**Kick-off: 10-litre crop spraying drone**

Contract sprayers who work small, steep and wet fields need a battery-powered multi-rotor drone that sprays where a tractor can't go. One operator brings it in a pickup, fills it at the field edge and flies it many times a day. We plan 500 a year.

**Work**
- Payload: 10 kg (10 litres) of spray liquid.
- Spray rate 1 to 1.5 L/min, over a strip about 4 m wide.
- One flight of 0.16 h (9.6 minutes) empties the tank, at a mean draw of 3,100 W.
- Full thrust at least 1.7 times take-off weight, for gusts.
- It holds its height over the crop, senses obstacles ahead and gives the pilot a forward view.

**Size and mass**
- Take-off mass at most 30 kg, with liquid and battery.
- It flies from a 2 m square pad, with the turning propellers inside the edges.
- Packed, with propellers on: at most 0.95 m long, 0.80 m wide and 0.65 m high.

**Handling**
- One person packs and readies it without tools.
- Tank and battery can each be swapped without tools, so that a full one can go straight in.
- It must stand a full-tank landing in which one side takes all the weight.

**Battery (given)**
Customers already own packs and chargers. The pack has 14 lithium cells, 51.8 V, 10 Ah, and weighs 4 kg. Its hard case is 76 x 160 mm in plan and 218 mm high, with a latch pocket in one narrow side and a QS8 plug on a short lead from the top.

**Environment**
Pesticide mist, fertiliser, dust, wet grass and a rinse after work. Electronics must stay dry. Liquid must not reach them when the tank is changed.

Processes, materials and suppliers are open. Please bring a layout, the load cases and a verdict on each point above.

---

Positions are in mm: x aft from the middle of the four rotors, y to the right, z up from the ground.

## What the brief turns into

- Mass budget: 13 kg aircraft + 4 kg pack + 10 kg liquid = 27 kg, or 265 N. Each of four rotors hovers at 66 N.
- Full thrust is set at 135 N a rotor. 4 x 135 / 265 = 2.0 times the weight.
- One-sided landing: 265 N on one side's legs.
- Energy: 3,100 W x 0.16 h = 496 Wh, from a pack of 51.8 V x 10 Ah = 518 Wh. Efficiency rules the rotor choice.

## Lifting 27 kg from a 2 m pad

**1. Four rotors of 762 mm.** They stand 1,030 mm apart lengthways and 1,050 mm across, so the discs cover 1.79 x 1.81 m. Disc area is 4 x π x 0.381² = 1.82 m². Six rotors would survive a failed motor. In a ring with similar gaps on the same pad, however, their radius is only about 0.25 m and their area 1.2 m². Induced power then rises by √(1.82 / 1.2), or 23%, which the pack can't supply.

**2. Direct drive.** Each drive takes 18.3 A at 51.8 V in hover, or 948 W. At an estimated 3,350 rpm that is at most 2.7 N m, against 3 N m rated. At the 29.2 kg counted below it is 2.9 N m, so the motor's heat has to be tested. Torque follows thrust, so 135 N needs 5.5 N m, against 6 N m peak. There is no reducer. The lower 6901 bearing takes the 135 N thrust, about a tenth of its static rating.

**3. Folding blades on steel bushes.** At 4,700 rpm a blade pulls 2.7 kN. Its glass-filled nylon eye has about 148 mm² beside the hole, giving 18 MPa, with an estimated 50 MPa at the hole's edge. The pivot screw tightens on the bush, so friction comes from a wave washer and not from screw torque.

## A tank and a pack that lift straight out

**4. An open well between two rails.** A tank under a closed centre plate would have to come out downward, with the aircraft lifted off it at every change. Instead the tank drops between two 30 x 40 x 1.5 mm 6063 tubes and rests on them by its shoulders, with 1 mm of play each way. The pack stands upright behind it in a hung tray. The tank's middle is only 16 mm aft of the rotor centre, so if the empty aircraft balances at that centre, 10 kg of liquid moves the balance by about 16 x 10 / 27 = 6 mm.

**5. Sheet boxes at both ends.** Floors and decks of 2 mm 5052 close over the rails and arm stubs. Both front rotors at full thrust put 270 N x 463 mm = 125 N m on the rails at their bolts at x = -52. That is 31 MPa at the holes, if the rails carry it alone. Eight 6 mm spring pins take the shear between plates, rails and front stubs, which clearance holes would let slip. The shorter rear stubs rely on their clamped screws.

**6. A rotationally moulded HDPE tank.** It resists the chemicals, and its handle and necks come in the same moulding. A self-sealing coupling in its front wall shuts when the elbow is pulled. The pick-up hose ends in the drain neck, the lowest place.

## Packing 1.8 m into a pickup

**7. Arms that fold in two lanes.** Removable arms would mean unplugging power, signal and liquid four times a trip. The rear arms turn 122° forward into the inner lane. The front arms, on longer stubs, turn 140° rearward outside them. About 7 mm remains between a front motor and a rear tube, and about 6 mm between a rear motor and the front shell. With each rotor's blades swung together, pointing on past its motor nearly in line with the arm, the package is about 0.82 x 0.70 m. With the aircraft on its side, a front drive of about 13 N pulls with 13 N x 0.33 m = 4.3 N m at its pivot, and hinge friction holds only 2.5 N m. The rear arms also clip to the legs. So each front leg carries a rubber strap, 10 x 3 mm and 330 mm long, which passes under the rear motor, round the front tube above its hose and back onto itself. About 0.14 m from the pivot it has to bring (4.3 - 2.5) / 0.14 = 13 N; stretched by a quarter it pulls an estimated 20 N, and it keeps the rear arm in as well. For flight it is wound round the leg and buttoned.

**8. Carbon tubes, 35 x 32 mm.** On a rear arm, the longer one, the moment at the sleeve's end is 135 N x 316 mm = 43 N m, or 34 MPa.

**9. A threaded collar as the lock.** Five turns free it from its M48 x 2 thread, and it then slides back. Each rotor's turning direction makes its reaction press the arm against the open stop. Tightened by hand to 5 N m, the collar clamps with roughly 5 N m / (0.2 x 48 mm) = 0.5 kN, which resists 0.5 kN x 22.5 mm = 11 N m, while hover puts 66 N x 378 mm = 25 N m on a rear joint, and full thrust 51 N m. The collar's cone, the fork's ears and the pivot must share the rest.

## Spraying without wetting the electronics

**10. One nozzle under each rotor.** A wide boom would not pack. Four 110-01 nozzles pass about 0.39 L/min each at 3 bar, or 1.56 L/min together. The pump is rated for 5 L/min and 3.5 bar, and its speed sets the rate.

**11. A closed bay in the nose.** A foam wall between front floor and deck, a gasketed hood above and split grommets below enclose the boards. Pump and meter hang underneath, outside it.

**12. Speed controllers in the drives.** Each lies on a thermal pad on the finned floor of its cast housing. Phase leads stay short, and only two power wires and four thin signal wires pass through each hinge.

## Landing on one skid

**13. Bent 20 x 1.5 mm 6061 tube.** To load the rotors evenly the aircraft has to balance near x = 0, and each skid's rubber pads lie at x = -25 and 190. The front pad therefore takes 265 x 190 / 215 = 234 N. If the front leg carried that alone, the bend at its foot, 174 mm ahead of the pad, would see 234 N x 174 mm = 41 N m, or 108 MPa. A crossbar ties the front legs and carries both radars.

## Making 500 a year

- **Laser-cut sheet, some bent:** floors, decks, bulkheads, tray, brackets. Bends have an inside radius of one thickness.
- **Sawn and drilled tube:** rails, stubs, spacers, nozzle rods. Spacers keep the bolts from crushing the box tubes.
- **Die casting, A380:** drive housings, 2,000 of each half a year, with 2 to 3° draft and parting on the arm's axis.
- **Turning and milling, 6061:** hinges, motor carriers, bells, blade clamps, leg sockets.
- **Injection moulding:** blades, nozzle roots, tees, clips, lenses and the two ASA shells. The shells' notches open at the hem, so that the core forms them.
- **Vacuum forming:** the bay hood.
- **Bought:** motor stators and magnet rings, controllers, carbon tubes, pump, meter, nozzles, coupling, latches, radars, camera, radio, arm straps, socket boot and cap.

## Cables and hoses

- The pack feeds a QS8 socket beside the right rail. AWG6 wires run inside that rail to the distribution board, and AWG12 wires go on to each drive.
- The socket lies outside the sealed bay, so an EPDM boot is glued round it and grips the lowest 10 mm of the plug's body. There it is moulded 1 mm narrower than the plug each way; the model shows it stretched. A cap closes the boot while the pack is out, and otherwise sits on a bolt's head beside it. Spray wets it there, so it is wiped before it goes in. The soldered terminals underneath get adhesive-lined shrink tube, and silicone fills the slot round them.
- Every arm harness is tied to the floor behind its stub, so the fold doesn't pull on plugs.
- Hoses of 8 mm run under the arms in clips, with slack at the hinges.

## Order of assembly

1. Join rails, bulkheads and runners, then add guides, floors and leg sockets.
2. Fit the tank latch, brackets, distribution board and foam wall.
3. Screw the front forks into their stubs, lay all four stubs in, close the decks and drive the pins. The rear forks' screws go in last, through floor and deck.
4. Hang the tray; fit battery socket with its boot and cap, pump, meter and camera.
5. Pin each arm into its fork, and slide on its collar and hose clip while the tube's end is still free. Build the motor on the upper housing and the controller, lamp and nozzle on the lower, thread the harness through the arm, solder the phases, then close both round the tube.
6. Fit skids with their arm straps, crossbar and radars. Connect the remaining wires, seal the socket's terminals and close the bay.
7. Lower in the tank, lay the hoses and lower in the battery; fit the shells, then the propellers.

For service, the battery needs its plug and one latch pulled, the tank its coupling and one latch. Two rim screws, four clamp screws and one cross bolt open a drive.

## Check against the brief

| Target | Verdict |
|---|---|
| 10 litres | To be measured. About 7.2 L below the level of the rails' tops and 2.9 L above: 10.1 L, with almost no air room. A wall 0.3 mm thicker takes that 0.1 L, so the tank's roof has to rise before its mould is made; 10 mm more at the eaves adds about 0.4 L |
| 1 to 1.5 L/min | To be tested. The nozzles need about 1.2 to 2.8 bar, within the pump's rating, but the spray is coarser at the low end |
| 4 m strip | To be tested |
| 0.16 h at 3,100 W | Missed with a sound reserve. A new pack lasts 0.16 h with only 4% left; with 15% held back it lasts 518 x 0.85 / 3,100 = 0.14 h, which empties the tank only at 1.2 L/min or more. At the 29.2 kg counted below, the mean draw, with half the liquid aboard, rises by a factor of (24.2 / 22)^1.5 = 1.15, and even the whole pack falls short of 0.16 h. The flight controller has to land it with that 15% left, which is still to be programmed. For the buyer: may a flight last at most 518 x 0.85 / (3,100 x 1.15) = 0.12 h, which takes 1.4 L/min or more to empty the tank? |
| Thrust 1.7 times weight | 2.0 at 27 kg; to be tested |
| 30 kg | 27 kg by budget. Counted piece by piece it comes nearer 18.5 kg with the pack, plus 0.7 kg of wire and 10 kg of liquid, giving 29.2 kg and a thrust ratio of 1.9. That leaves only 0.8 kg; to be weighed before release |
| 2 m pad | Met, 1.79 x 1.81 m |
| Packed size | Met, about 0.82 x 0.70 x 0.57 m against 0.95 x 0.80 x 0.65 m |
| No tools; tank and pack lift out | Met: collars, straps, plug, coupling and latches (8 N) work by hand, as the collar's catch must too |
| Landing on one side | 108 MPa under steady load at 27 kg, and 108 x 29.2 / 27 = 117 MPa at 29.2 kg: met, as 6061-T6 yields at about 240 MPa. A touchdown that doubles the load reaches 234 MPa, so the legs' give at landing speed has to be worked out, and their wall thickened if it falls short; shock to be tested |
| Given battery | The case fits, with 0.5 mm play at runners and guides. Its latch pocket is assumed 174 mm up and 22 mm off the middle; to be measured on a customer's pack |
| Height, obstacles, view | Two radars and a camera fitted; to be tested |
| Dry electronics | To be tested; the battery's socket and plug lie outside the sealed bay, and so do the speed controllers, which are potted because their housings have open drain holes. The socket has a rubber boot that grips the plug, a cap while the pack is out, and silicone round the soldered terminals underneath. The tank's coupling parts 220 mm below the bay's floor; drips at a change are to be tested too. Fans draw mist through the open motors, so windings and bearings have to be tried in spray liquid |
| 500 a year | Met: two aircraft a working day need 8 of each casting and blade, which one mould of each gives |

These points stay open:

- A failed drive brings a four-rotor aircraft down. The flight controller, once programmed, has to stop the other three within 0.2 s, and always to hold the aircraft to 5 m/s and to 5 m above the ground. In 0.2 s three rotors can add 3 x 135 / 19.2 x 0.2 = 4 m/s to an aircraft with an empty tank, which at 9 m/s comes down about 23 m away on a falling slope of 45°. Its blades reach 1 m further, and a satellite position can be some metres out. The fence therefore has to keep it 30 m from people, the pilot included, and nobody may stand below it on a slope, where it can roll on. The fence can't see people, so the pilot sets it before each flight from where they stand, and lands if anyone comes nearer. For the buyer: are four rotors acceptable on these terms?
- The collar alone can't hold the joint shut even in hover, so that need is missed. It needs a catch against turning back, and the rear joint must first bear 1.5 x 51 = 77 N m on a bench.
- Wires and plugs are sized for hover. Full thrust draws about 75 x (135 / 66)^1.5 = 219 A, within the plug's 300 A peak but twice its steady 110 A, so the flight controller has to limit it to seconds.
- There is no stop button. Pulling the battery plug isolates everything. A guarded switch on the pilot's radio has to stop all four rotors, as nobody can safely reach the plug past them.

## Still to do

1. Work out the collar's catch, which the model doesn't have yet. It has to hold at whatever angle the collar comes tight, and clear both the shell behind the collar and the sleeve that the collar slides over. Then work out how cone, ears and pivot share the 51 N m, strengthen what falls short, and load the joint. Release waits for this.
2. Program fence, limits of speed, height and time at full thrust, stop after a failed drive, radio stop and reserve landing, and try them without propellers. Release waits for this too.
3. Get the buyer's answers on flight time and on a failed drive before release.

design.py (build123d, millimetres) builds the pieces and their assembly, and ends with product, the parts list, where each made piece names the folder of its shop programs. Its other words: bodies: what moves as one, the first standing still; joins: how the copies of a body hold; joints: a tree, each at 0 in the pose drawn; stops: copies that meet at the end of a range; followers: pushed along until they touch; order: each copy with the way it comes from, and how far; show: about six seconds of the product at work; limbs: a latch, tab or flap that bends as part of its piece; carries: the load of its use; yearly: how many are made in a year; spec: the ratings, loads, sizes and flows of such a product; drives: what moves each axis; tools: tool points with their payload; balances: it walks, flies, swims or balances; harnesses: wires and cables with their ends, holds and runs, cut to length; tolerances: datums, sizes and fits that matter, by piece. Part 1 of 4:

FILE: design.py
"""Four-rotor crop sprayer, 10 litres. The nose points to -x, the skids stand on z = 0."""

import math
from collections import defaultdict, namedtuple
from functools import cache

from build123d import *


SIDES = (-1, 1)  # the aircraft's left and right
UP, DOWN = Vector(0, 0, 1), Vector(0, 0, -1)
ON_FLOOR = (Align.CENTER, Align.CENTER, Align.MIN)
PITCH = {2: 0.4, 3: 0.5, 4: 0.7, 5: 0.8, 16: 1.5}  # ISO metric
CLEAR = {2: 2.4, 3: 3.4, 4: 4.5, 5: 5.5}  # ISO 273 medium

# Rotors and arms
ROTOR_X, ROTOR_Y, ARM_Z = 515, 525, 394
FRONT_SWEEP, REAR_SWEEP = 46, 59  # degrees off the centre line
FRONT_REACH, REAR_REACH = 364, 424  # stub end to rotor axis
FRONT_FOLD, REAR_FOLD = 140, 122
STUB, STUB_WALL, FRONT_STUB, REAR_STUB = 40, 2, 190, 80
STUB_SCREW_Y = 13.5
PLUG_ROWS, AERIAL_ROW, FRONT_BOLT_ROWS, REAR_BOLT_ROWS = (-14, -34), -62, (-132, -180), (-68,)
TUBE_D, TUBE_BORE = 35, 32

# Folding joint, along the arm from the stub's end
PLUG, PLUG_LENGTH, FORK_BORE = 35.7, 42, 20
LOCK_THREAD, LOCK_PITCH, LOCK_THREAD_END, RUN_OUT = 48, 2, 11, 4  # M48 x 2
FORK_D, FORK_END, FORK_SLOT, FORK_FLOOR = 45, 46, 22, 13
PIVOT_X, PIVOT_Y, PIVOT_SEAT, PIVOT_BORE, BUSH_D = 38, 12, 14, 5.2, 7
TONGUE_FROM, TONGUE_WIDE, TONGUE_HIGH, PASSAGE = 29, 36, 20, (-14, 6, 15)
PASSAGE_EDGE, FORK_EDGE, FOLD_WASHER = 1.5, 0.8, (14, BUSH_D, (FORK_SLOT - TONGUE_HIGH) / 2)
FLANGE_D, FLANGE_END, SPIGOT_D, SPIGOT_BORE, SPIGOT_END = 45, 50, 31.85, 22, 102
LOCK_RING, LOCK_RING_SEAT, LOCK_GROOVE = 2, 38.8, 2.65  # greased O-ring under the collar's lip, whose drag keeps the collar tight
SLEEVE_LAND, SLEEVE_LAND_END, SLEEVE_TAPER, SEAT_CONE = 42, 54, 20, 1.3
SLEEVE_D, SLEEVE_LENGTH, SLEEVE_ROWS = 38.5, 58, (71, 96)
COLLAR_FROM, COLLAR_END, COLLAR_D, COLLAR_BORE, COLLAR_LIP = 1, 57, 55, 45.9, 42.4
COLLAR_FLUTES, FLUTE_D, FLUTE_DEPTH, FLUTE_LENGTH, COLLAR_TRAVEL = 12, 10, 1.2, 36, 80
LOCK_GRIP = LOCK_THREAD_END - COLLAR_FROM
LOCK_TURN = 360 * LOCK_GRIP / LOCK_PITCH
HOSE_CLIP_FROM_ROTOR, HOSE_DROP, CLIP_WIDTH = 212, 39, 7

# Drive, about the rotor axis at the height of the arm's axis
MOTOR_D, HOUSING_TOP, HOUSING_BOTTOM, HOUSING_WALL, CAST_DRAFT, GATE_LAND = 88, 13, -19, 2.5, 3, 14
NECK_D, NECK_END, TUBE_END, CLAMP_GAP = 41, -94, -48, 0.2
FIN_H, FIN_T, FIN_STEP, FIN_REACH = 5, 1.6, 15, (14, 38)  # cooling fins under the speed controller
WEEP_D, WEEP_R, WEEP_ANGLES = 5, 36.5, (4.5 * FIN_STEP, 8.5 * FIN_STEP)  # drain holes in the housing's floor, between the fins
ROOT_Z = HOUSING_BOTTOM - FIN_H
CLAMP_SCREWS = [(x, y * 23.5) for x in (-86, -64) for y in SIDES]
RIM_SCREWS = [(25, y * 25) for y in SIDES]
CROSS_BOLT_X, LAMP_X, LAMP_D = -75, -31, 24
LUG_T, NECK_PAD, MOTOR_SEAT, LAMP_WINDOW, LAMP_SCREW_Y, LAMP_BOARD = 5, 21, 3, 16, 14, (14, 35, 1.0)
LAMP_BOARD_Z = HOUSING_BOTTOM + 4.5
CARRIER_FLANGE, CARRIER_D, CARRIER_PILOT, CARRIER_TOP, CARRIER_CIRCLE = 50, 30, 28, 41, 40
BEARING_BORE, BEARING_D, BEARING_W = 12, 24, 6  # 6901
BEARING_Z = (HOUSING_TOP + 3, CARRIER_TOP - BEARING_W)
STATOR_D, STATOR_Z, STATOR_STACK, STATOR_TEETH = 81, 20, 20, 36
RING_Z, RING_TOP, RING_BORE, BELL_TOP = 15.5, 46, 85, 52
FAN_VANES, VANE_T, FAN_HUB, FAN_RIM, FAN_FOOT, FAN_LID = 6, 3, 17, 40, 43.5, 2  # centrifugal fan under the bell's lid
VENT_H, VENT_R, VENT_CENTRE = 3, 25, 59  # its outlets round the rim
PRELOAD_GAP = 1.2  # room for the wave spring under the upper bearing
HUB_CIRCLE, HUB_WIDE, HUB_PLATE, HUB_BLOCK, STRAP_T, BLADE_PIVOT = 25, 26, 8, 28, 3, 34
ROOT_T, ROOT_R, ROOT_RIM, ROOT_WEB, WASHER_T, BLADE_SPRING = 8, 19, 3.8, 4, 0.5, 1  # the eye bears 2.7 kN at 18 MPa, about 50 at the edge of its hole
BLADE_BUSH = (16, 5.1, ROOT_T + 2 * WASHER_T + BLADE_SPRING)  # the screw is tightened on it, and a wave washer sets the friction
PROP_D, BLADE_FOLD, BLADE_STOPS = 762, 90, (-94.1, 94.1)
PHASE_X, ESC_SIZE, ESC_X, ESC_SCREW_Y, ESC_EAR, ESC_PAD = 32, (50, 36, 11), 9, 23, 3, 0.5
ESC_Z = HOUSING_BOTTOM + HOUSING_WALL + ESC_PAD
ESC_TOP = ESC_Z + ESC_SIZE[2]
ROOT_LENGTH, ROOT_D, ROOT_FLANGE, ROOT_SCREW_Y, ROD_D, ROD_GRIP, ROD_END = 65, 20.5, 37, 14, 16, 22, -163
ROD_BORE, ROD_THREAD = 11, 12  # M12 x 1 for the nozzle's inlet
ROD_BOLT_Z, ROD_SLOT, UNION_AT, UNION_TILT, UNION_LENGTH = -81, (-118, 40, 7), (-136, 0, -45), 8, 30

# Centre frame
SHEET, BEND_K = 2, 0.38
RAIL_W, RAIL_H, RAIL_WALL, RAIL_Y = 30, 40, 1.5, 126
RAIL_IN, RAIL_OUT = RAIL_Y - RAIL_W / 2, RAIL_Y + RAIL_W / 2
FLOOR_Z, DECK_Z = ARM_Z - RAIL_H / 2 - SHEET, ARM_Z + RAIL_H / 2
RAIL_FROM, RAIL_TO, RAIL_BOLT_Y = -85, 221, 134
RAIL_WINDOW = (78, 54, 18)  # x, length, height
BULKHEAD_X, BULKHEAD_REACH, BULKHEAD_SCREW_Z = (-55, 89, 180.5), (23, 23, 16.5), 14
SPACER_D, SPACER_BORE = 6, 4.4  # round each bolt that crosses a box tube
CROSS_SPACER, RAIL_SPACER, STUB_SPACER = RAIL_W - RAIL_WALL, RAIL_H - RAIL_WALL, STUB - STUB_WALL
RIVET_HOLE, RIVET_HEAD = 5, 1.1  # M3 rivet nuts
GUIDE_X, GUIDE_SIZE = 154, (15, 30.5, 40)
DOWEL_D, DOWEL_LENGTH, RAIL_DOWELS, STUB_DOWEL_ROW = 6, 45, (-61, 218), -156  # spring pins take the shear of floors and decks
TRIM_T, TRIM_GRIP = 1.2, 4  # rubber on the rails' edges where cables pass
FRONT_HARNESS_TIE, REAR_HARNESS_TIE = (-127.5, 118, -65), (234, 76, 180)  # x, y, heading on the right side

# Landing gear
LEG_X, LEG_Y, LEG_KNEE = (-90, 226), 129, 307
SKID_D, SKID_WALL, SKID_BEND, SKID_Y, SKID_Z, SKID_OVERHANG = 20, 1.5, 50, 224, 13, 136
SOCKET_FLANGE, SOCKET_D, SOCKET_H, SOCKET_BOLT = 7, 25, 30, 19
SOCKET_SCREWS = [(-17, 5), (17, 5), (-12, -18), (12, -18)]
PAD_X, PAD_LENGTH = (-25, 190), 45
CROSSBAR_D, CROSSBAR_Z, CROSSBAR_END, CROSSBAR_GAP, CROSSBAR_BEND = 16, 168, 72, 13, 50
TEE_HALF, TEE_BRANCH, TEE_WALL, TEE_BOLT = 19, 42, 3, 30
ROD_CLIP_Z, ROD_CLIP_H, ROD_CLIP_EARS, ROD_CLIP_SLIT, ROD_CLIP_SCREW = 325, 10, 9, 2, 19
ARM_STRAP, ARM_STRAP_Z = (41, SKID_D, 10), 331  # holds the folded arms; drawn as it is wound round the front leg for flight

# Tank, about its upright middle line
TANK_X, TANK_WALL, TANK_BOTTOM, TANK_EAVES, TANK_TOP, TANK_LIFT = 16, 3, 128, 463, 503, 350
TANK_LOWER, TANK_UPPER = (70, 98, 12), (79, 138, 25)  # half length, half width, corner
TANK_RIB, TANK_GROOVE = (26, 110), (44, 5)
VALVE_RECESS = (23, 195, 275)  # the front groove's depth at the outlet, and where it starts and ends to fade
LATCH_POCKET = (24, 24, 11)  # width, height, depth
HANDLE_T = 30
HANDLE = [(120, 480, 0), (120, 512, 30), (108, 574, 22), (-56, 570, 24), (-56, 480, 0)]
HANDLE_EYE = [(76, 513, 9), (72, 545, 9), (-22, 545, 9), (-26, 513, 9)]
FILLER_Y, FILLER_Z, FILLER_TILT, FILLER_D, FILLER_BORE = -117, 520, 29, 83, 62
DRAIN_D, DRAIN_BORE, DRAIN_LENGTH, DRAIN_X = 51, 34, 20, 0
CAP_WALL, FILLER_CAP_H, DRAIN_CAP_H, GASKET_T, GASKET_SQUEEZE = 3, 21, 17, 2, 0.35
NECK_PITCH, NECK_TURNS, NECK_START, NECK_PLAY = 4, 1.5, 3, 0.2  # moulded threads for canister caps S83 x 4 and S51 x 4
RIDGE_H, RIDGE_BASE, RIDGE_CREST = 1.5, 2.8, 0.8
FOOT_X, FOOT_Y, FOOT_D, FOOT_H = 48, 77, 25, 40
OUTLET_Y, OUTLET_Z = -12, 152
BOSS_THREAD, BOSS_D, BOSS_FLANGE, BOSS_OUTSIDE, BOSS_INSIDE = 16, 24, 32, 3, 13  # M16 x 1.5 port for the quick coupling
VALVE_OUT, VALVE_THREAD, VALVE_IN, COUPLING_D, COUPLING_GRIP, UNCOUPLED, WATERWAY = 19, 12, 37, 11, 11, 12, 6.4
PICK_UP_D, PICK_UP_BORE, PICK_UP_BEND, PICK_UP_GRIP, PICK_UP_Z = 12, 8, 12, 8.5, 113

# Battery and its tray
BATTERY_X, BATTERY_SIZE, BATTERY_LIFT, BATTERY_PLAY = 140, (76, 160, 218), 240, 0.5
TRAY_Z, TRAY_INSIDE, TRAY_BAND, TRAY_BACK, TRAY_BOLT_X, TRAY_SCREW, HANGER_W = 250, (39, 83.5), 38, 120, 21, (24, 30), 64
SOCKET_AT, SOCKET_MOUTH, PLUG_TOP, CONTACT_PITCH = (133, 96, DECK_Z + SHEET), 18, 38, 14  # QS8
BOOT_FROM, BOOT_TOP, BOOT_WALL = 5, 28, 2  # rubber round socket and plug
SOCKET_CAP_H, SOCKET_CAP_SHIFT, SOCKET_CAP_BORE = 14, -4.5, (6.8, 4.3)  # the bore grips the head of an M4 bolt
RUNNER_Y, RUNNER_W, RUNNER_LEAD, RUNNER_SCREWS = 27, 15, 60, (-15, -5)

# Spring latches of tank and battery
LATCH_SIZE, LATCH_SCREW, TANK_LATCH_Y, BATTERY_LATCH_X, BATTERY_LATCH_Y = (36, 26, 16), (-24, 9.5), -66, 118, 82
BOLT_W, BOLT_H, BOLT_OUT, BOLT_IN, BOLT_STROKE = 12, 10, 9, 20, 10

# Shells: half plans (x, y, corner radius) at the hem, and roof heights over a grid
HEM_Z, SHELL_WALL, SHELL_DRAFT, SHELL_EDGE, SHELL_SCREW_Z, SHELL_SCREW_Y = 367, 2.8, 1.2, 5, 388, 42
ROOF_Y = (0, 48, 86, 116, 146, 180, 214)
FRONT_PLAN = [(-273, 72, 40), (-245, 130, 25), (-147, 205, 14), (-94, 145.6, 12), (-5, 145.6, 14)]
FRONT_ROOF = {-290: (448, 446, 441, 433, 425, 419, 415), -240: (461, 459, 453, 440, 429, 423, 418),
              -190: (472, 470, 465, 447, 432, 425, 420), -140: (480, 478, 475, 456, 436, 426, 421),
              -90: (485, 484, 481, 465, 444, 431, 424), -40: (487, 486, 483, 470, 452, 438, 430),
              10: (487, 486, 483, 471, 455, 442, 434)}
FRONT_MOUTH = [(-66, 110, 12), (-35, 141, 4), (-35, 170, 0), (40, 170, 0)]
REAR_PLAN = [(108, 145.6, 14), (208, 145.6, 20), (270, 176, 12), (326, 141, 14), (356, 68, 40)]
REAR_ROOF = {100: (488, 486, 480, 455, 432, 424, 420), 155: (488, 485, 478, 454, 433, 426, 422),
             210: (483, 480, 472, 452, 436, 429, 425), 265: (471, 468, 461, 447, 437, 430, 426),
             320: (456, 453, 446, 437, 430, 425, 421), 375: (439, 436, 430, 424, 419, 415, 412)}
REAR_MOUTH = [(80, 170, 0), (133, 170, 0), (133, 139, 4), (180, 86, 12)]
FRONT_STEP, REAR_STEP, FRONT_SIDE_SCREW = -62, 204, -67
NOSE_X, TAIL_X, NOSE_PANEL = FRONT_PLAN[0][0], REAR_PLAN[-1][0], 0.8
EAVE_DROP, EAVE_STEP = 7, 1  # the line round the roofs steps in, where an overhang would lock the mould
TAIL_GROOVE = (92, 42, 13, 1.5)  # half width, height of its ends over the hem, rise, depth

# Equipment under the nose
PUMP_AT, PUMP_PLATE_X = (-101, 50, 236), -70
PUMP_SCREWS = [(y * 31, z) for y in SIDES for z in (10, 62)]
PUMP_INLET, PUMP_OUTLET, PUMP_BOLTS = (17, -62, 86), (0, 48, 113.5), [(-88, 0), (-88, 72)]
HOSE_D, TEE_D, TEE_ARM, TEE_EYE, FRONT_TEE, REAR_TEE = 8, 15, 21, 10, (-194, 98), (300, 60)
TIE_SLOT, TIE_SPAN, HANGER_TIE_Y, FLOOR_TIE, STUB_TIE_ROW = (6, 2.5), 10, 100, (300, -76), -92
SADDLE_X, SADDLE_Y, SADDLE_DROP = (-14, 56), 121, 7  # keep the rear feed hose out of the tank's well
GROMMET_X, GROMMET_Y, GROMMET_D = -218, 72, 20
METER_Z, METER_HALF, METER_SCREW, ELBOW_REACH = 267, 49, 10, (27, 16)
SUCTION_D, SUCTION_BORE, BARB_D, BARB_RIDGE, BARB_RIDGES, COLLET_DEPTH = 10, 8, 8.8, 6, 3, 17  # barbs and push-in collet for PU hose 10 x 8
BARB_ROOT = METER_HALF - BARB_RIDGES * BARB_RIDGE
CAMERA_AT, CAMERA_SIZE, CAMERA_BOLT_Y = (-212, 0, 304), (30, 100, 32), 25
RADAR_Y, RADAR_SIZE, RADAR_AHEAD, RADAR_RISE, RADAR_SCREW = 86, 68, 20, 20, (20, 14)
HEIGHT_RADAR_Y, HEIGHT_RADAR_SIZE, HEIGHT_RADAR_SCREWS = -4, (64, 104, 18), [(-13, -35), (13, 35)]

# Electronics
BOARD_X, BOARD_SIZE, BOARD_T, BOARD_LIFT, BOARD_HOLES = -130, (100, 90), 2.0, 12, [(x * 45, y * 20) for x in SIDES for y in SIDES]
CONTROLLER_LIFT, GNSS_X, GNSS_LIFT, RECEIVER_X = 30, -222, 15, -235
CONTROLLER_SIZE, RECEIVER_SIZE, GNSS_D, GNSS_SCREW_Y = (70, 44, 18), (26, 44, 12), 54, 34
GNSS_SCREWS, FEED_TIE = [(GNSS_X, side * GNSS_SCREW_Y) for side in SIDES], Pos(-101, 84) * Rot(Z=-108)
BOARD_Z, FEED_X, FEED_HOLE = FLOOR_Z + SHEET + BOARD_LIFT, 24, 6.3

# Sealed bay of the electronics: a firm foam wall on the floor, soft tape that the deck presses onto it, and a hood on the deck
BAY_PLAN, BAY_WALL, BAY_HIGH, BAY_TAPE = [(-261, 62, 20), (-238, 110, 20), (-65, 110, 14)], 12, 38, 3
HOOD_PLAN, HOOD_TOP, HOOD_WALL, HOOD_DRAFT, HOOD_FLANGE = [(-253, 45, 20), (-200, 95, 20), (-78, 95, 10)], 449, 1.4, 4, 12.5
HOOD_SCREWS = [(x, side * y) for side in SIDES for x, y in ((-261, 30), (-186, 103), (-138, 103), (-72.4, 94))]
HOOD_Z = DECK_Z + SHEET + RIVET_HEAD
GROMMET_BORES = {"thick": (1, -3.5, 4.8), "thin": (3.5, 3, 3.6), "coax": (-4.5, 2, 1.8)}  # x, y, diameter
BAY_PORTS = {"front": (-121, 381, -65, 9.5), "rear": (-105, 392, -125, 9.5), "feed": (-88, 405, -135, 14)}  # x, z, heading on the right side, diameter


# ---------------------------------------------------------------- sketching aids

Bore = namedtuple("Bore", "at along d depth tap thread", defaults=(0, 0))
Fold = namedtuple("Fold", "start end angle")  # the flange lies to the right of start -> end


def tapped(at, along, size, thread, depth=None):
    """A tapped hole, drilled three pitches deeper than its thread."""
    return Bore(at, along, size - PITCH[size], depth or thread + 3 * PITCH[size], size, thread)


def drill(bores):
    """Cuts drilled and tapped holes in the part that is being built."""
    tools = []
    for b in bores:
        mouth = Plane(b.at, z_dir=b.along)
        tools.append(Solid.make_cylinder(b.d / 2, b.depth, mouth))
        if b.tap:
            tools[-1] += Solid.make_cylinder(b.tap / 2, b.thread, mouth)
    if tools:
        add(tools, mode=Mode.SUBTRACT)


def outline(corners, inset=0.0):
    """The face inside corners (x, y, radius), drawn in by inset."""
    points = [Vector(x, y) for x, y, _ in corners]
    if sum(a.cross(b).Z for a, b in zip(points, points[1:] + points[:1])) < 0:
        return outline(corners[::-1], inset)
    arcs = []
    for k, (point, corner) in enumerate(zip(points, corners)):
        a, b = (point - points[k - 1]).normalized(), (points[(k + 1) % len(points)] - point).normalized()
        turn = math.atan2(a.cross(b).Z, a.dot(b))
        point = point + UP.cross(a + b).normalized() * (inset / math.cos(turn / 2))
        radius = max(corner[2] - (inset if turn > 0 else -inset), 0.5) if corner[2] else 0
        run = radius * math.tan(abs(turn) / 2)
        arcs.append((point - a * run, point + (b - a).normalized() * (math.hypot(radius, run) - radius), point + b * run) if radius else (point,))
    edges = []
    for before, arc in zip(arcs[-1:] + arcs, arcs):
        edges.append(Edge.make_line(before[-1], arc[0]))
        if len(arc) == 3:
            edges.append(Edge.make_three_point_arc(*arc))
    return Face(Wire(edges))


def both_sides(half):
    """Corners of one side, and their mirror image about y = 0."""
    return [*half, *((x, -y, r) for x, y, r in half[::-1])]


def drafted(corners, z0, z1, draft, inset=0.0):
    """An upright prism that narrows from z0 to z1."""
    lean = abs(z1 - z0) * math.tan(math.radians(draft))
    return Solid.make_loft([(Pos(Z=z) * outline(corners, inset + more)).outer_wire() for z, more in ((z0, 0), (z1, lean))], ruled=True)


def turned(profile, axis=Axis.Z):
    """A profile of (radius, place along the axis), revolved."""
    points = [(r, 0, h) if axis == Axis.Z else (h, r, 0) for r, h in profile]
    return Solid.revolve(Face(Wire.make_polygon(points)), 360, axis)


def polar(radius, angle):
    return radius * math.cos(math.radians(angle)), radius * math.sin(math.radians(angle))


def spot(place, x=0.0, y=0.0, z=0.0):
    """Where a point of a placed piece lies."""
    return (place * Pos(x, y, z)).position


def way(place, x=0.0, y=0.0, z=0.0):
    """Where a direction of a placed piece points."""
    return spot(place, x, y, z) - place.position


def facing(at, direction):
    return Plane(at, z_dir=direction).location


def allowance(t):
    """Flat length that a right-angled bend takes, at an inside radius of one thickness."""
    return math.pi / 2 * t * (1 + BEND_K)


def fold_line(inside, t):
    """Distance to the bend line of a flange whose inner face stands at inside."""
    return inside - t + allowance(t) / 2


def unfolded(inside, height, t):
    """Distance in the flat to a place on that flange, height over the inner face of the base."""
    return inside + height - 2 * t + allowance(t)


def folded(blank, t, folds):
    """The blank, t thick from z = 0, with its flanges bent up (+) or down (-)."""
    width, zones = allowance(t), []
    for fold in folds:
        start, end = Vector(*fold.start), Vector(*fold.end)
        along = (end - start).normalized()
        out = along.cross(UP)
        edge = out * (width / 2)
        zones.append((start - edge, along, out, (end - start).length, Face(Wire.make_polygon([start + edge, end + edge, end - edge, start - edge]))))
    flats, solids = list(blank.cut(*(z[-1] for z in zones)).faces()), []
    for fold, (root, along, out, length, zone) in zip(folds, zones):
        hinge = Axis(root + UP * (2 * t if fold.angle > 0 else -t), along * (-1 if fold.angle > 0 else 1))
        flanges = [f for f in flats if (f.center() - root).dot(out) > 0 and f.distance_to(zone) < 0.01]
        flats = [f for f in flats if f not in flanges]
        solids += [Solid.extrude(f, UP * t).translate(out * -width).rotate(hinge, abs(fold.angle)) for f in flanges]
        for strip in ShapeList(blank.intersect(zone)).faces():
            reach = [(Vector(v) - root).dot(along) for v in strip.vertices()]
            a, b = root + along * min(reach), root + along * max(reach)
            solids.append(Solid.revolve(Face(Wire.make_polygon([a, b, b + UP * t, a + UP * t])), abs(fold.angle), hinge))
    return Solid.extrude(flats[0], UP * t).fuse(*solids).clean()


# ---------------------------------------------------------------- the four arms

class Arm:
    """One corner. root: at the stub's end, x along the arm; hinge: the same, with y toward the inside of the fold."""

    def __init__(self, number, name, end, side, blade_angle):
        self.number, self.name, self.front, self.side = number, name, end < 0, side
        self.outlet, self.throttle = f"J{1 + number}", f"J{5 + number}"  # its sockets on the distribution board
        sweep, self.reach, self.fold = (FRONT_SWEEP, FRONT_REACH, FRONT_FOLD) if self.front else (REAR_SWEEP, REAR_REACH, REAR_FOLD)
        self.heading = side * (180 - sweep if self.front else sweep)
        self.hand = end * side  # +1 folds anticlockwise from above
        self.spin = self.hand  # +1 runs anticlockwise from above; the stator's reaction presses the arm against its open stop
        self.drive = Pos(end * ROTOR_X, side * ROTOR_Y, ARM_Z) * Rot(Z=self.heading)
        self.root = self.drive * Pos(X=-self.reach)
        self.hinge = self.root * Rot(X=0 if self.hand > 0 else 180)
        self.rotor_angle = blade_angle - self.heading
        self.rotor = self.drive * Rot(Z=self.rotor_angle)
        self.bolt_rows = FRONT_BOLT_ROWS if self.front else REAR_BOLT_ROWS

    def screws(self, rows):
        """Places in plan of the screw pairs along the stub."""
        return [tuple(spot(self.root, x, y * STUB_SCREW_Y))[:2] for x in rows for y in SIDES]


ARMS = [Arm(1, "front left", -1, -1, 65), Arm(2, "front right", -1, 1, 4), Arm(3, "rear right", 1, 1, 103), Arm(4, "rear left", 1, -1, 60)]
FRONT_ARMS, REAR_ARMS = ARMS[:2], ARMS[2:]


# ---------------------------------------------------------------- shells

def roof(grid, inset):
    """All that lies under a shell's crowned roof."""
    xs, sections = sorted(grid), []
    for i, x in enumerate(xs):
        a, b, half = xs[max(i - 1, 0)], xs[min(i + 1, len(xs) - 1)], []
        for k, y in enumerate(ROOF_Y):
            p, q = max(k - 1, 0), min(k + 1, len(ROOF_Y) - 1)
            slopes = (grid[b][k] - grid[a][k]) / (b - a), (grid[x][q] - grid[x][p]) / (ROOF_Y[q] - ROOF_Y[p])
            half.append((y, grid[x][k] - inset * math.hypot(1, *slopes)))
        points = [(x, -y, z) for y, z in half[:0:-1]] + [(x, y, z) for y, z in half]
        crown = Edge.make_spline([Vector(p) for p in points], parameters=[p[1] + ROOF_Y[-1] for p in points])
        below = [points[-1], (x, ROOF_Y[-1], HEM_Z - 20), (x, -ROOF_Y[-1], HEM_Z - 20), points[0]]
        sections.append(Wire([crown, *(Edge.make_line(p, q) for p, q in zip(below, below[1:]))]))
    return Solid.make_loft(sections)


def shell_body(front, inset):
    """A shell's outer body with its eave, or the room that lies inset within it."""
    plan, grid = (FRONT_PLAN, FRONT_ROOF) if front else (REAR_PLAN, REAR_ROOF)
    with BuildPart() as body:
        add(drafted(both_sides(plan), HEM_Z, HEM_Z + 140, SHELL_DRAFT, inset or EAVE_STEP))
        add(roof(grid, inset), mode=Mode.INTERSECT)
        fillet(body.faces().sort_by(Axis.Z)[-1].edges(), SHELL_EDGE - inset)
        if not inset:
            add(drafted(both_sides(plan), HEM_Z, HEM_Z + 140, SHELL_DRAFT) & Pos(Z=-EAVE_DROP) * roof(grid, 0))
    return body.part


def shell_notches(front):
    """Openings up from the hem: one for each stub, and the step over the rails."""
    half = STUB / 2 + 2
    gate = [(-25, -half, 0), (25, -half, 0), (25, half, 0), (-25, half, 0)]
    arms, depth = (FRONT_ARMS, -115) if front else (REAR_ARMS, 8)
    step = both_sides([(FRONT_STEP, 230, 0), (60, 230, 0)] if front else [(60, 230, 0), (REAR_STEP, 230, 0)])
    return [*(Pos(Z=-ARM_Z) * arm.root * Pos(X=depth) * drafted(gate, HEM_Z - 1, DECK_Z + 0.6, 1.5) for arm in arms),
            drafted(step, HEM_Z - 1, DECK_Z + (1 if front else 5), 2)]


def shell_mouth(front):
    """The open end, which follows the tank or the battery."""
    return drafted(both_sides(FRONT_MOUTH if front else REAR_MOUTH), DECK_Z, DECK_Z + 130, -1)


def arched(half, top, rise, low):
    """The face under an arch, down to a second arch at low, or to the hem if low lies under it."""
    with BuildSketch() as face:
        with BuildLine():
            ThreePointArc((-half, top), (0, top + rise), (half, top))
            Line((half, top), (half, low))
            ThreePointArc((half, low), (0, low + rise), (-half, low)) if low > 0 else Line((half, low), (-half, low))
            Line((-half, low), (-half, top))
        make_face()
    return face.sketch


def shell_panel(front, reach):
    """The sunk panel in the nose, with the arched groove along its top; or the groove that arches across the whole tail."""
    end = NOSE_X if front else TAIL_X
    out = Vector(math.copysign(1, end), 0, math.tan(math.radians(SHELL_DRAFT)))
    wall = Plane((end, 0, HEM_Z), x_dir=(0, out.X, 0), z_dir=out)
    with BuildPart() as panel:
        if front:
            for depth, low in ((1.7, 65), (NOSE_PANEL, -1)):
                extrude(wall.offset(-depth) * arched(58, 70, 4, low), amount=reach, dir=wall.z_dir)
        else:
            half, top, rise, depth = TAIL_GROOVE
            extrude(wall.offset(-15) * arched(half, top, rise, top - 5), amount=reach + 15, dir=(1, 0, 0))
            add(drafted(both_sides(REAR_PLAN), HEM_Z, HEM_Z + 140, SHELL_DRAFT, depth), mode=Mode.SUBTRACT)
    return panel.part


def shell_seats(front):
    """Places of the shell's screws on its outside, z pointing out."""
    lean = math.tan(math.radians(SHELL_DRAFT))
    end, seats = math.copysign(1, NOSE_X if front else TAIL_X), []
    for side in SIDES if front else (-1, 0, 1):
        seats.append((Vector(NOSE_X if front else TAIL_X, side * SHELL_SCREW_Y, SHELL_SCREW_Z), Vector(end, 0, 0)))
    for side in SIDES:
        if front:
            seats.append((Vector(FRONT_SIDE_SCREW, side * FRONT_PLAN[-1][1], ARM_Z), Vector(0, side, 0)))
        else:
            a, b = (Vector(x, side * y, SHELL_SCREW_Z) for x, y, _ in REAR_PLAN[1:3])
            seats.append(((a + b) / 2, UP.cross(b - a).normalized() * side))
    return [facing(at - out * (lean * (at.Z - 3 - HEM_Z)), out) for at, out in seats]


def shell_bores(front):
    return [Bore(spot(seat, z=0.5), way(seat, z=-1), CLEAR[3], 5) for seat in shell_seats(front)]


@cache
def shell_moulding(front):
    with BuildPart() as shell:
        add(shell_body(front, 0))
        add(shell_body(front, SHELL_WALL), mode=Mode.SUBTRACT)
        for opening in (*shell_notches(front), shell_mouth(front), shell_panel(front, 5)):
            add(opening, mode=Mode.SUBTRACT)
    return shell.part


def make_front_shell():
    with BuildPart() as shell:
        add(shell_moulding(True))
        drill(shell_bores(True))
    return shell.part


def make_rear_shell():
    with BuildPart() as shell:
        add(shell_moulding(False))
        drill(shell_bores(False))
    return shell.part


# ---------------------------------------------------------------- tank

FILLER = Pos(0, FILLER_Y, FILLER_Z) * Rot(X=FILLER_TILT)
DRAIN = Pos(DRAIN_X, 0, TANK_BOTTOM - DRAIN_LENGTH) * Rot(X=180)
OUTLET_X = VALVE_RECESS[0] - TANK_LOWER[0]
FEET = [(x * FOOT_X, y * FOOT_Y, TANK_BOTTOM) for x in SIDES for y in SIDES]
TANK_BORES = [Bore((OUTLET_X, OUTLET_Y, OUTLET_Z), (1, 0, 0), BOSS_D, 14)]


def chamfered(x, y, corner, left=None):
    """Corners of an eight-sided plan; left: where its left side lies, if not at -y."""
    left = -y if left is None else left
    half = [(x - corner, left, 12), (x, left + corner, 12), (x, y - corner, 12), (x - corner, y, 12)]
    return [*half, *((-a, b, r) for a, b, r in half[::-1])]


def sump_plan(front_depth, inset):
    """The tank's section below the rails, with its front groove so deep."""
    (x, y, corner), (rib, rib_y), (groove, rear_depth) = TANK_LOWER, TANK_RIB, TANK_GROOVE
    rear, front = ([(x - depth, groove - 10, 8), (x, groove + 4, 8), (x, y - corner, 10), (x - corner, y, 10), (rib + 12, y, 8), (rib, rib_y, 8)] for depth in (rear_depth, front_depth))
    return outline(both_sides([*rear, *((-a, b, r) for a, b, r in front[::-1])]), inset)


def latch_pocket(inset):
    """The dent in the tank's front wall, over whose floor the latch's bolt lies."""
    wide, high, deep = LATCH_POCKET
    wall = Plane((-TANK_LOWER[0], TANK_LATCH_Y, FLOOR_Z - (LATCH_SIZE[2] + BOLT_H) / 2 - 1 + high / 2), x_dir=(0, 1, 0), z_dir=(1, 0, 0))
    with BuildPart() as pocket:
        add(wall.location * drafted(both_sides([(-wide / 2, high / 2, 4), (wide / 2, high / 2, 4)]), -1, deep + inset, 3, -inset))
        fillet(pocket.faces().sort_by(Axis.X)[-1].edges(), 1.5 + inset)
    return pocket.part


def thread_ridge(r, out, top):
    """A right-hand thread that winds down from the height top, outside (+1) or inside (-1) a wall of radius r."""
    path = Wire([Edge.make_helix(NECK_PITCH, NECK_PITCH / 2, r)])
    half = [(-0.3, RIDGE_BASE / 2), (RIDGE_H, RIDGE_CREST / 2)]
    section = Face(Wire.make_polygon([(r + out * u, 0, v) for u, v in (*half, *((u, -v) for u, v in half[::-1]))]))
    half_turn = Solid.sweep(section, path, is_frenet=True)
    return Compound([Pos(Z=top - k * NECK_PITCH / 2) * Rot(Z=90 + 180 * k) * half_turn for k in range(1, round(2 * NECK_TURNS) + 1)])


@cache
def tank_body(inset):
    """The tank's outer body, or the room that lies inset within it."""
    recess, fade_from, fade_to = VALVE_RECESS
    deep, shallow = sump_plan(recess, inset), sump_plan(TANK_GROOVE[1], inset)
    with BuildPart() as sump:
        loft([Pos(Z=TANK_BOTTOM + inset) * deep, Pos(Z=fade_from) * deep, Pos(Z=fade_to) * shallow, Pos(Z=DECK_Z + 20) * shallow], ruled=True)
        fillet(sump.faces().sort_by(Axis.Z)[0].edges(), 7 - inset)
        add(latch_pocket(inset), mode=Mode.SUBTRACT)
        fillet(sump.edges(Select.NEW), 4 - inset)
    with BuildPart() as shoulders:
        x, y, corner = TANK_UPPER
        eaves, top = outline(chamfered(x, y, corner), inset), outline(chamfered(x - 40, y - 12, corner - 9, 34 - y), inset * 0.5)
        loft([Pos(Z=DECK_Z + inset) * eaves, Pos(Z=TANK_EAVES - inset * 0.33) * eaves, Pos(Z=TANK_TOP - inset) * top], ruled=True)
        fillet(shoulders.faces().sort_by(Axis.Z)[0].edges(), 6 - inset)
        fillet(shoulders.faces().sort_by(Axis.Z)[-1].edges(), 8 - inset)
    with BuildPart() as handle:
        with BuildSketch(Plane.YZ):
            add(outline(HANDLE, inset))
            add(outline(HANDLE_EYE, -inset), mode=Mode.SUBTRACT)
        extrude(amount=HANDLE_T / 2 - inset, both=True)
        rims = [e for f in handle.faces().filter_by(Axis.X) for e in f.edges() if e.center().Z > HANDLE[0][1] + inset + 1]
        fillet(rims, 7 - inset)
    necks = [place * Pos(Z=-length) * Solid.make_cylinder(d / 2 - RIDGE_H - inset, length - inset)
             for place, d, length in ((DRAIN, DRAIN_D, 30), (FILLER, FILLER_D, 76))]
    with BuildPart() as body:
        add(shoulders.part)
        for part in (sump.part, *necks, handle.part):
            add(part)
            fillet(body.edges(Select.NEW), 1 + inset)
        if not inset:
            add([place * thread_ridge(d / 2 - RIDGE_H, 1, -NECK_START) for place, d in ((DRAIN, DRAIN_D), (FILLER, FILLER_D))])
    return body.part


def make_tank():
    with BuildPart() as tank:
        add(tank_body(0))
        add(tank_body(TANK_WALL), mode=Mode.SUBTRACT)
        drill([Bore(neck.position, way(neck, z=-1), d, 5) for neck, d in ((FILLER, FILLER_BORE), (DRAIN, DRAIN_BORE))])
        drill(TANK_BORES)
    return tank.part


def neck_root(thread):
    return thread - 2 * RIDGE_H


def screw_cap(thread, height, vent, ribs=12):
    """A ribbed cap, with a cross of ribs on its crown; its gasket sits in a seat under z = 0."""
    r, outside, rim, seat = thread / 2 + NECK_PLAY, thread / 2 + CAP_WALL, CAP_WALL - height, neck_root(thread) / 2
    with BuildPart() as cap:
        add(turned([(vent / 2, 0), (seat, 0), (seat, -GASKET_T / 2), (r, -GASKET_T / 2), (r, rim), (outside + 0.5, rim), (outside, CAP_WALL), (vent / 2, CAP_WALL)]))
        fillet(cap.edges().filter_by(GeomType.CIRCLE).group_by(Axis.Z)[-1].sort_by(SortBy.RADIUS)[-1], 2)
        with Locations(Pos(Z=rim)), PolarLocations(outside, ribs):
            Cone(2.2, 1.6, height - 3, align=ON_FLOOR)
        with BuildSketch(Plane.XY.offset(CAP_WALL)), PolarLocations(r / 2 + 4.5, 4):
            SlotOverall(r - 9, 3)
        extrude(amount=1.5)
        add(thread_ridge(r, -1, GASKET_SQUEEZE - GASKET_T - NECK_START - 0.39 * NECK_PITCH))  # bears under the neck's
    return cap.part


def make_filler_cap():
    return screw_cap(FILLER_D, FILLER_CAP_H, 6)


def make_drain_cap():
    return screw_cap(DRAIN_D, DRAIN_CAP_H, 0)


def ring(outside, bore, height):
    with BuildPart() as part:
        with BuildSketch():
            Circle(outside / 2)
            Circle(bore / 2, mode=Mode.SUBTRACT)
        extrude(amount=height)
    return part.part


def make_filler_gasket():
    return ring(neck_root(FILLER_D), FILLER_BORE, GASKET_T)


def make_drain_gasket():
    return ring(neck_root(DRAIN_D), DRAIN_BORE, GASKET_T)


def make_outlet_boss():
    bore, spigot, flange = BOSS_THREAD / 2, BOSS_D / 2, BOSS_FLANGE / 2
    with BuildPart() as boss:
        add(turned([(bore, -BOSS_OUTSIDE), (flange, -BOSS_OUTSIDE), (flange, 0), (spigot, 0), (spigot, BOSS_INSIDE), (bore, BOSS_INSIDE)], Axis.X))
    return boss.part


def make_tank_foot():
    with BuildPart() as foot:
        with BuildSketch():
            Circle(FOOT_D / 2)
        extrude(amount=-FOOT_H)
    return foot.part


# ---------------------------------------------------------------- landing gear

SKID_X, SKID_HALF = sum(LEG_X) / 2, (LEG_X[1] - LEG_X[0]) / 2
LEG_TOP = FLOOR_Z - 0.5
HALF_SKID = [Vector(-SKID_HALF, LEG_Y, LEG_TOP), Vector(-SKID_HALF, LEG_Y, LEG_KNEE), Vector(-SKID_HALF - SKID_OVERHANG, SKID_Y, SKID_Z)]
SKID_PATH = [*HALF_SKID, *(Vector(-p.X, p.Y, p.Z) for p in HALF_SKID[::-1])]
LEG_WAY = (HALF_SKID[1] - HALF_SKID[2]).normalized()
TEE_AT = HALF_SKID[2] + LEG_WAY * ((CROSSBAR_Z - SKID_Z) / LEG_WAY.Z)
TEE_WAY = (LEG_WAY * LEG_WAY.Y - Vector(0, 1, 0)).normalized()  # inward, square to the leg
TEE_NORMAL = TEE_WAY.cross(LEG_WAY)
HALF_CROSSBAR = [TEE_AT + TEE_WAY * CROSSBAR_GAP, TEE_AT + TEE_WAY * CROSSBAR_END]
CROSSBAR_PATH = [*HALF_CROSSBAR, *(Vector(p.X, -p.Y, p.Z) for p in HALF_CROSSBAR[::-1])]
BAR_X, BAR_Z = HALF_CROSSBAR[1].X, HALF_CROSSBAR[1].Z
RADAR_BOLT_Y = (-64, 60)


def across(at, normal, d, size=4):
    """A bolt hole right through a tube of diameter d."""
    return Bore(at + normal * (d / 2 + 0.5), -normal, size + 0.2, d + 3)


def flipped(v, x=1, y=1):
    return Vector(v.X * x, v.Y * y, v.Z)


SKID_BORES = [across(flipped(TEE_AT, x=end), flipped(TEE_NORMAL, x=end), SKID_D) for end in SIDES]  # one skid serves both sides
SKID_BORES += [across(Vector(end * SKID_HALF, LEG_Y, FLOOR_Z - SOCKET_BOLT), Vector(1, 0, 0), SKID_D) for end in SIDES]
CROSSBAR_BORES = [*(across(flipped(TEE_AT + TEE_WAY * TEE_BOLT, y=side), flipped(TEE_NORMAL, y=side), CROSSBAR_D) for side in SIDES),
                  *(across(Vector(BAR_X, y, BAR_Z), UP, CROSSBAR_D) for y in RADAR_BOLT_Y)]


def bent_tube(path, d, radius, bores):
    edges, last = [], path[0]
    for before, corner, after in zip(path, path[1:], path[2:]):
        a, b = (corner - before).normalized(), (after - corner).normalized()
        run = radius * math.tan(math.radians(a.get_angle(b)) / 2)
        crown = corner + (b - a).normalized() * (math.hypot(radius, run) - radius)
        edges += [Edge.make_line(last, corner - a * run), Edge.make_three_point_arc(corner - a * run, crown, corner + b * run)]
        last = corner + b * run
    with BuildPart() as tube:
        with BuildSketch(Plane(path[0], z_dir=path[1] - path[0])):
            Circle(d / 2)
            Circle(d / 2 - SKID_WALL, mode=Mode.SUBTRACT)
        sweep(path=Wire([*edges, Edge.make_line(last, path[-1])]))
        drill(bores)
    return tube.part


def make_skid():
    return bent_tube(SKID_PATH, SKID_D, SKID_BEND, SKID_BORES)


def make_crossbar():
    return bent_tube(CROSSBAR_PATH, CROSSBAR_D, CROSSBAR_BEND, CROSSBAR_BORES)


def make_skid_pad():
    return ring(2 * SKID_Z, SKID_D + 0.1, PAD_LENGTH)


SOCKET_PLAN = [(-23, 12.5, 5), (-23, -4, 5), (-17, -24, 5), (17, -24, 5), (23, -4, 5), (23, 12.5, 5)]
SOCKET_BORE = SKID_D + 0.25
SOCKET_BORES = [across(Vector(0, 0, -SOCKET_BOLT), Vector(1, 0, 0), SOCKET_D)]
SOCKET_TAPS = [tapped((x, y, 0), DOWN, 4, SOCKET_FLANGE, SOCKET_FLANGE) for x, y in SOCKET_SCREWS]


def make_leg_socket():
    with BuildPart() as socket:
        extrude(outline(SOCKET_PLAN, -0.5), amount=SOCKET_FLANGE, dir=DOWN)
        with BuildSketch():
            Circle(SOCKET_D / 2)
        extrude(amount=-SOCKET_H)
        Hole(SOCKET_BORE / 2)
        drill(SOCKET_BORES + SOCKET_TAPS)
    return socket.part


TEE_TOP = SKID_D / 2 + TEE_WALL + 0.3
TEE_BORES = [Bore((x, 0, TEE_TOP), DOWN, 4.2, 9) for x in (0, TEE_BOLT)]


def tee_channels(more):
    """The seats of leg and crossbar in a tee, or the same with more on their radii."""
    return [Solid.make_cylinder(SKID_D / 2 + more, 160, Plane.XZ.offset(-80)), Solid.make_cylinder(CROSSBAR_D / 2 + more, 90, Plane.YZ)]


def make_tee_half(bores=TEE_BORES):
    with BuildPart() as tee:
        add(tee_channels(TEE_WALL))
        with Locations((0, 0, 6), (TEE_BOLT, 0, 6)):
            Cone(5.2, 4.6, TEE_TOP - 6, align=ON_FLOOR)
        add(drafted(both_sides([(-20, TEE_HALF, 0), (TEE_BRANCH, TEE_HALF, 0)]), CLAMP_GAP, 20, 2), mode=Mode.INTERSECT)
        add(tee_channels(0), mode=Mode.SUBTRACT)
        drill(bores)
    return tee.part


def clip_body(height, rings, web):
    """Rings (x, outside, bore) and a web between them, with draft both ways from z = 0."""
    lean, half = height / 2 * math.tan(math.radians(1)), height / 2
    with BuildPart() as clip:
        for x, outside, bore in rings:
            r, b = outside / 2, bore / 2
            add(Pos(X=x) * turned([(b, 0), (b + lean, -half), (r - lean, -half), (r, 0), (r - lean, half), (b + lean, half)]))
        bar = both_sides([(rings[0][2] / 2 + 0.5, web / 2, 0), (rings[1][0] - rings[1][2] / 2 - 0.5, web / 2, 0)])
        add([drafted(bar, 0, side * half, 1) for side in SIDES])
    return clip.part


PARKED_ROD = spot(REAR_ARMS[0].hinge * Pos(PIVOT_X, PIVOT_Y) * Rot(Z=REAR_FOLD), REAR_REACH - PIVOT_X, -PIVOT_Y) - Vector(LEG_X[0], LEG_Y, ARM_Z)


ROD_CLIP_BORES = [across(Vector(ROD_CLIP_SCREW, 0, 0), Vector(0, 1, 0), ROD_CLIP_EARS, 3)]


def make_rod_clip(bores=ROD_CLIP_BORES):
    """A screw draws its slit eye tight on the leg. Its jaws spread 1.7 each, and let go of the nozzle root at about 20 N."""
    with BuildPart() as clip:
        add(clip_body(ROD_CLIP_H, [(0, SKID_D + 7, SKID_D + 0.1), (PARKED_ROD.length, ROOT_D + 7, ROOT_D + 0.7)], 5))
        ears = both_sides([(SKID_D / 2 + 1, ROD_CLIP_EARS / 2, 0), (ROD_CLIP_SCREW + 19, ROD_CLIP_EARS / 2, 0), (ROD_CLIP_SCREW + 23.5, 2, 0)])
        slit = both_sides([(0, ROD_CLIP_SLIT / 2, 0), (ROD_CLIP_SCREW + 20.5, ROD_CLIP_SLIT / 2, 0.8)])
        mouth = both_sides([(PARKED_ROD.length + x, y, 0) for x, y in ((0, 7), (5.8, 8.8), (15, 12.5))])  # lead-in for the nozzle root
        add([drafted(ears, 0, side * ROD_CLIP_H / 2, 1) for side in SIDES])
        add([drafted(gap, 0, side * ROD_CLIP_H, -1) for gap in (slit, mouth) for side in SIDES], mode=Mode.SUBTRACT)
        drill(bores)
    return clip.part


def make_hose_clip():
    return clip_body(CLIP_WIDTH, [(0, TUBE_D + 3.5, 0.97 * TUBE_D), (HOSE_DROP, HOSE_D + 4, HOSE_D)], 3)


# ---------------------------------------------------------------- centre frame

FRONT_RAIL_BOLTS, REAR_RAIL_BOLTS = (LEG_X[0] + SOCKET_SCREWS[1][0], -52), (LEG_X[1] + SOCKET_SCREWS[0][0], 189)
TRAY_BOLTS = [BATTERY_X + side * TRAY_BOLT_X for side in SIDES]
BULKHEAD_SCREWS = [x + reach for x, reach in zip(BULKHEAD_X, BULKHEAD_REACH)]
RAIL_UPRIGHTS = [(x, RAIL_BOLT_Y - RAIL_Y, RAIL_H / 2) for x in (*FRONT_RAIL_BOLTS, *TRAY_BOLTS, *REAR_RAIL_BOLTS)]
RAIL_CROSSINGS = [(x, -RAIL_W / 2, z * BULKHEAD_SCREW_Z) for x in (*BULKHEAD_SCREWS, GUIDE_X) for z in SIDES]


def spaced(mouths, along, through):
    """Bolt holes through a box tube, opened out in the near wall to let a spacer in."""
    return [Bore(at, along, d, depth) for d, depth in ((CLEAR[4], through + 2), (SPACER_D + 0.1, 5)) for at in mouths]


RAIL_BORES = [*spaced(RAIL_UPRIGHTS, DOWN, RAIL_H), *spaced(RAIL_CROSSINGS, (0, 1, 0), RAIL_W), Bore((FRONT_SIDE_SCREW, RAIL_W / 2, 0), (0, -1, 0), RIVET_HOLE, 4),
              *(Bore((x, RAIL_BOLT_Y - RAIL_Y, RAIL_H / 2), DOWN, DOWEL_D, RAIL_H + 3) for x in RAIL_DOWELS)]


def make_cross_spacer():
    return ring(SPACER_D, SPACER_BORE, CROSS_SPACER)


def make_rail_spacer():
    return ring(SPACER_D, SPACER_BORE, RAIL_SPACER)


def make_stub_spacer():
    return ring(SPACER_D, SPACER_BORE, STUB_SPACER)


def box_tube(wide, high, wall, start, end):
    with BuildPart() as tube:
        with BuildSketch(Plane.YZ.offset(start)):
            Rectangle(wide, high)
            Rectangle(wide - 2 * wall, high - 2 * wall, mode=Mode.SUBTRACT)
        extrude(amount=end - start)
    return tube.part


def make_side_rail():
    half = RAIL_W / 2
    with BuildPart() as rail:
        add(box_tube(RAIL_W, RAIL_H, RAIL_WALL, RAIL_FROM - half, RAIL_TO + half))
        with BuildSketch():  # mitres let the cables turn inward
            Polygon((RAIL_FROM + RAIL_W, -RAIL_W), (RAIL_TO - RAIL_W, -RAIL_W), (RAIL_TO + RAIL_W, RAIL_W), (RAIL_FROM - RAIL_W, RAIL_W), align=None)
        extrude(amount=RAIL_H, both=True, mode=Mode.INTERSECT)
        with BuildSketch(Plane.XZ), Locations((RAIL_WINDOW[0], 0)):
            SlotOverall(*RAIL_WINDOW[1:])
        extrude(amount=RAIL_W, mode=Mode.SUBTRACT)
        drill(RAIL_BORES)
    return rail.part


def make_edge_trim():
    """Over the tip of a wall that runs to +x."""
    half = RAIL_WALL / 2 + TRIM_T
    with BuildPart() as trim:
        with BuildSketch():
            add(outline(both_sides([(-half, half, half - 0.2), (TRIM_GRIP, half, 0)])))
            Rectangle(TRIM_GRIP, RAIL_WALL, align=(Align.MIN, Align.CENTER), mode=Mode.SUBTRACT)
        extrude(amount=RAIL_H / 2 - 2, both=True)
    return trim.part


def make_window_trim():
    """Round the front half of the feed's window, about the middle of the wall."""
    _, long, high = RAIL_WINDOW
    with BuildPart() as trim:
        with BuildSketch(Plane.XZ):
            SlotOverall(long + TRIM_GRIP, high + TRIM_GRIP)
            SlotOverall(long - 2 * TRIM_T, high - 2 * TRIM_T, mode=Mode.SUBTRACT)
        extrude(amount=RAIL_WALL / 2 + TRIM_T, both=True)
        with BuildSketch(Plane.XZ):
            Rectangle(2 * long, 2 * high)
            SlotOverall(long, high, mode=Mode.SUBTRACT)
        extrude(amount=RAIL_WALL / 2, both=True, mode=Mode.SUBTRACT)
        split(bisect_by=Plane.YZ.offset(8), keep=Keep.BOTTOM)
    return trim.part

def stub_holes(rows):
    return [(x, y * STUB_SCREW_Y, STUB / 2) for x in rows for y in SIDES]


def stub_bores(rows):
    return [Bore(at, DOWN, CLEAR[4], STUB + 2) for at in stub_holes(PLUG_ROWS)] + spaced(stub_holes(rows), DOWN, STUB)


FRONT_STUB_BORES, REAR_STUB_BORES = stub_bores((AERIAL_ROW, *FRONT_BOLT_ROWS)), stub_bores(REAR_BOLT_ROWS)
FRONT_STUB_BORES += [Bore(at, DOWN, DOWEL_D, STUB + 3) for at in stub_holes([STUB_DOWEL_ROW])]


def stub(length, bores):
    with BuildPart() as part:
        add(box_tube(STUB, STUB, STUB_WALL, -length, 0))
        drill(bores)
    return part.part


def make_front_stub():
    return stub(FRONT_STUB, FRONT_STUB_BORES)


def make_rear_stub():
    return stub(REAR_STUB, REAR_STUB_BORES)


def punch(places, d):
    """Round holes in the sketch that is being drawn."""
    add([Pos(*place) * Face(Wire.make_circle(d / 2)) for place in places], mode=Mode.SUBTRACT)


def sheet_part(blank, folds=(), t=SHEET):
    with BuildPart() as part:
        add(folded(blank, t, folds)) if folds else extrude(blank, amount=t, dir=UP)
    return part.part


def dowels(front):
    """Places in plan of a box's spring pins, each with the tube that it stands in."""
    pins = [((RAIL_DOWELS[0 if front else 1], side * RAIL_BOLT_Y), f"Side rail-{k}") for k, side in ((1, 1), (2, -1))]
    return pins + [(at, f"Front stub-{arm.number}") for arm in FRONT_ARMS if front for at in arm.screws([STUB_DOWEL_ROW])]


def box_plate(front, edge):
    """What floor and deck of the front or rear box share: the shell's plan, and the holes of stubs and rails."""
    arms = FRONT_ARMS if front else REAR_ARMS
    opening = [(edge, 112, 6), (-44, 133.5 if edge < BULKHEAD_X[0] else 118, 3), (-44, 160, 0), (20, 160, 0)] if front else [(90, 160, 0), (edge, 160, 0)]
    with BuildSketch() as plate:
        add(outline(both_sides(FRONT_PLAN if front else REAR_PLAN), 5.5))
        add(outline(both_sides(opening)), mode=Mode.SUBTRACT)
        punch([p for arm in arms for p in arm.screws(arm.bolt_rows + (() if front else PLUG_ROWS))], CLEAR[4])
        punch([(x, side * RAIL_BOLT_Y) for x in (FRONT_RAIL_BOLTS if front else REAR_RAIL_BOLTS) for side in SIDES], CLEAR[4])
        punch([at for at, _ in dowels(front)], DOWEL_D)
    return plate.sketch


def socket_screws(front):
    """The leg sockets' short screws; the fourth of each is a rail bolt."""
    x0, through = (LEG_X[0], FRONT_RAIL_BOLTS[0]) if front else (LEG_X[1], REAR_RAIL_BOLTS[0])
    return [(x0 + x, side * (LEG_Y + y)) for side in SIDES for x, y in SOCKET_SCREWS if x0 + x != through]


FRONT_TEE_PLACE = Pos(*FRONT_TEE, FLOOR_Z - TEE_D / 2)
REAR_TEE_PLACE = Pos(*REAR_TEE, FLOOR_Z - TEE_D / 2) * Rot(Z=180)
BOARD_POSTS = [(BOARD_X + x, y) for x, y in BOARD_HOLES]
CAMERA_BOLTS = [(CAMERA_AT[0], side * CAMERA_BOLT_Y) for side in SIDES]
TAB_W, TAB_H, TAB_INSIDE = 14, 21, -SHELL_WALL - 0.15 - RIVET_HEAD - SHEET  # tabs for the shells' screws


def tab_seats(front):
    return shell_seats(True)[:2] if front else shell_seats(False)


def harness_tie(front, side):
    """Where in plan an arm's harness is tied to the floor, x pointing to the board."""
    x, y, heading = FRONT_HARNESS_TIE if front else REAR_HARNESS_TIE
    return Pos(x, side * y) * Rot(Z=side * heading)


def floor_flat(front):
    """Blank and folds of a floor."""
    seats = tab_seats(front)
    tabs = [Plane((seat.position.X, seat.position.Y, 0), x_dir=way(seat, z=1), z_dir=UP).location for seat in seats]
    line, tip = fold_line(TAB_INSIDE, SHEET), unfolded(TAB_INSIDE, TAB_H, SHEET)
    with BuildSketch() as blank:
        add(box_plate(front, BULKHEAD_X[0] if front else BULKHEAD_X[2] - SHEET))
        for tab in tabs:
            add(tab * outline(both_sides([(-10, TAB_W / 2 + 2.5, 1), (20, TAB_W / 2 + 2.5, 1)])), mode=Mode.SUBTRACT)
            add(tab * outline(both_sides([(-11, TAB_W / 2, 0), (tip, TAB_W / 2, 3)])))
        punch([tuple(spot(tab, unfolded(TAB_INSIDE, SHELL_SCREW_Z - FLOOR_Z - SHEET, SHEET)))[:2] for tab in tabs], RIVET_HOLE)
        punch(socket_screws(front), CLEAR[4])
        punch([tuple(spot(FRONT_TEE_PLACE if front else REAR_TEE_PLACE, TEE_EYE, TEE_EYE))[:2]], CLEAR[3])
        with Locations(*(harness_tie(front, side) for side in SIDES)), GridLocations(0, TIE_SPAN, 1, 2):
            SlotOverall(*TIE_SLOT, mode=Mode.SUBTRACT)
        if front:
            punch(BOARD_POSTS + [(BULKHEAD_X[0] + LATCH_SCREW[0], TANK_LATCH_Y + y * LATCH_SCREW[1]) for y in SIDES], CLEAR[3])
            punch(PUMP_BOLTS + CAMERA_BOLTS, CLEAR[4])
            punch([(GROMMET_X, side * GROMMET_Y) for side in SIDES], GROMMET_D)
        else:
            with Locations((250, 0)):
                RectangleRounded(70, 90, 15, mode=Mode.SUBTRACT)
            with Locations(FLOOR_TIE), GridLocations(TIE_SPAN, 0, 2, 1):
                SlotOverall(*TIE_SLOT, rotation=90, mode=Mode.SUBTRACT)
    folds = [Fold(tuple(spot(tab, line, -TAB_W / 2 - 1))[:2], tuple(spot(tab, line, TAB_W / 2 + 1))[:2], 90) for tab in tabs]
    return blank.sketch, folds
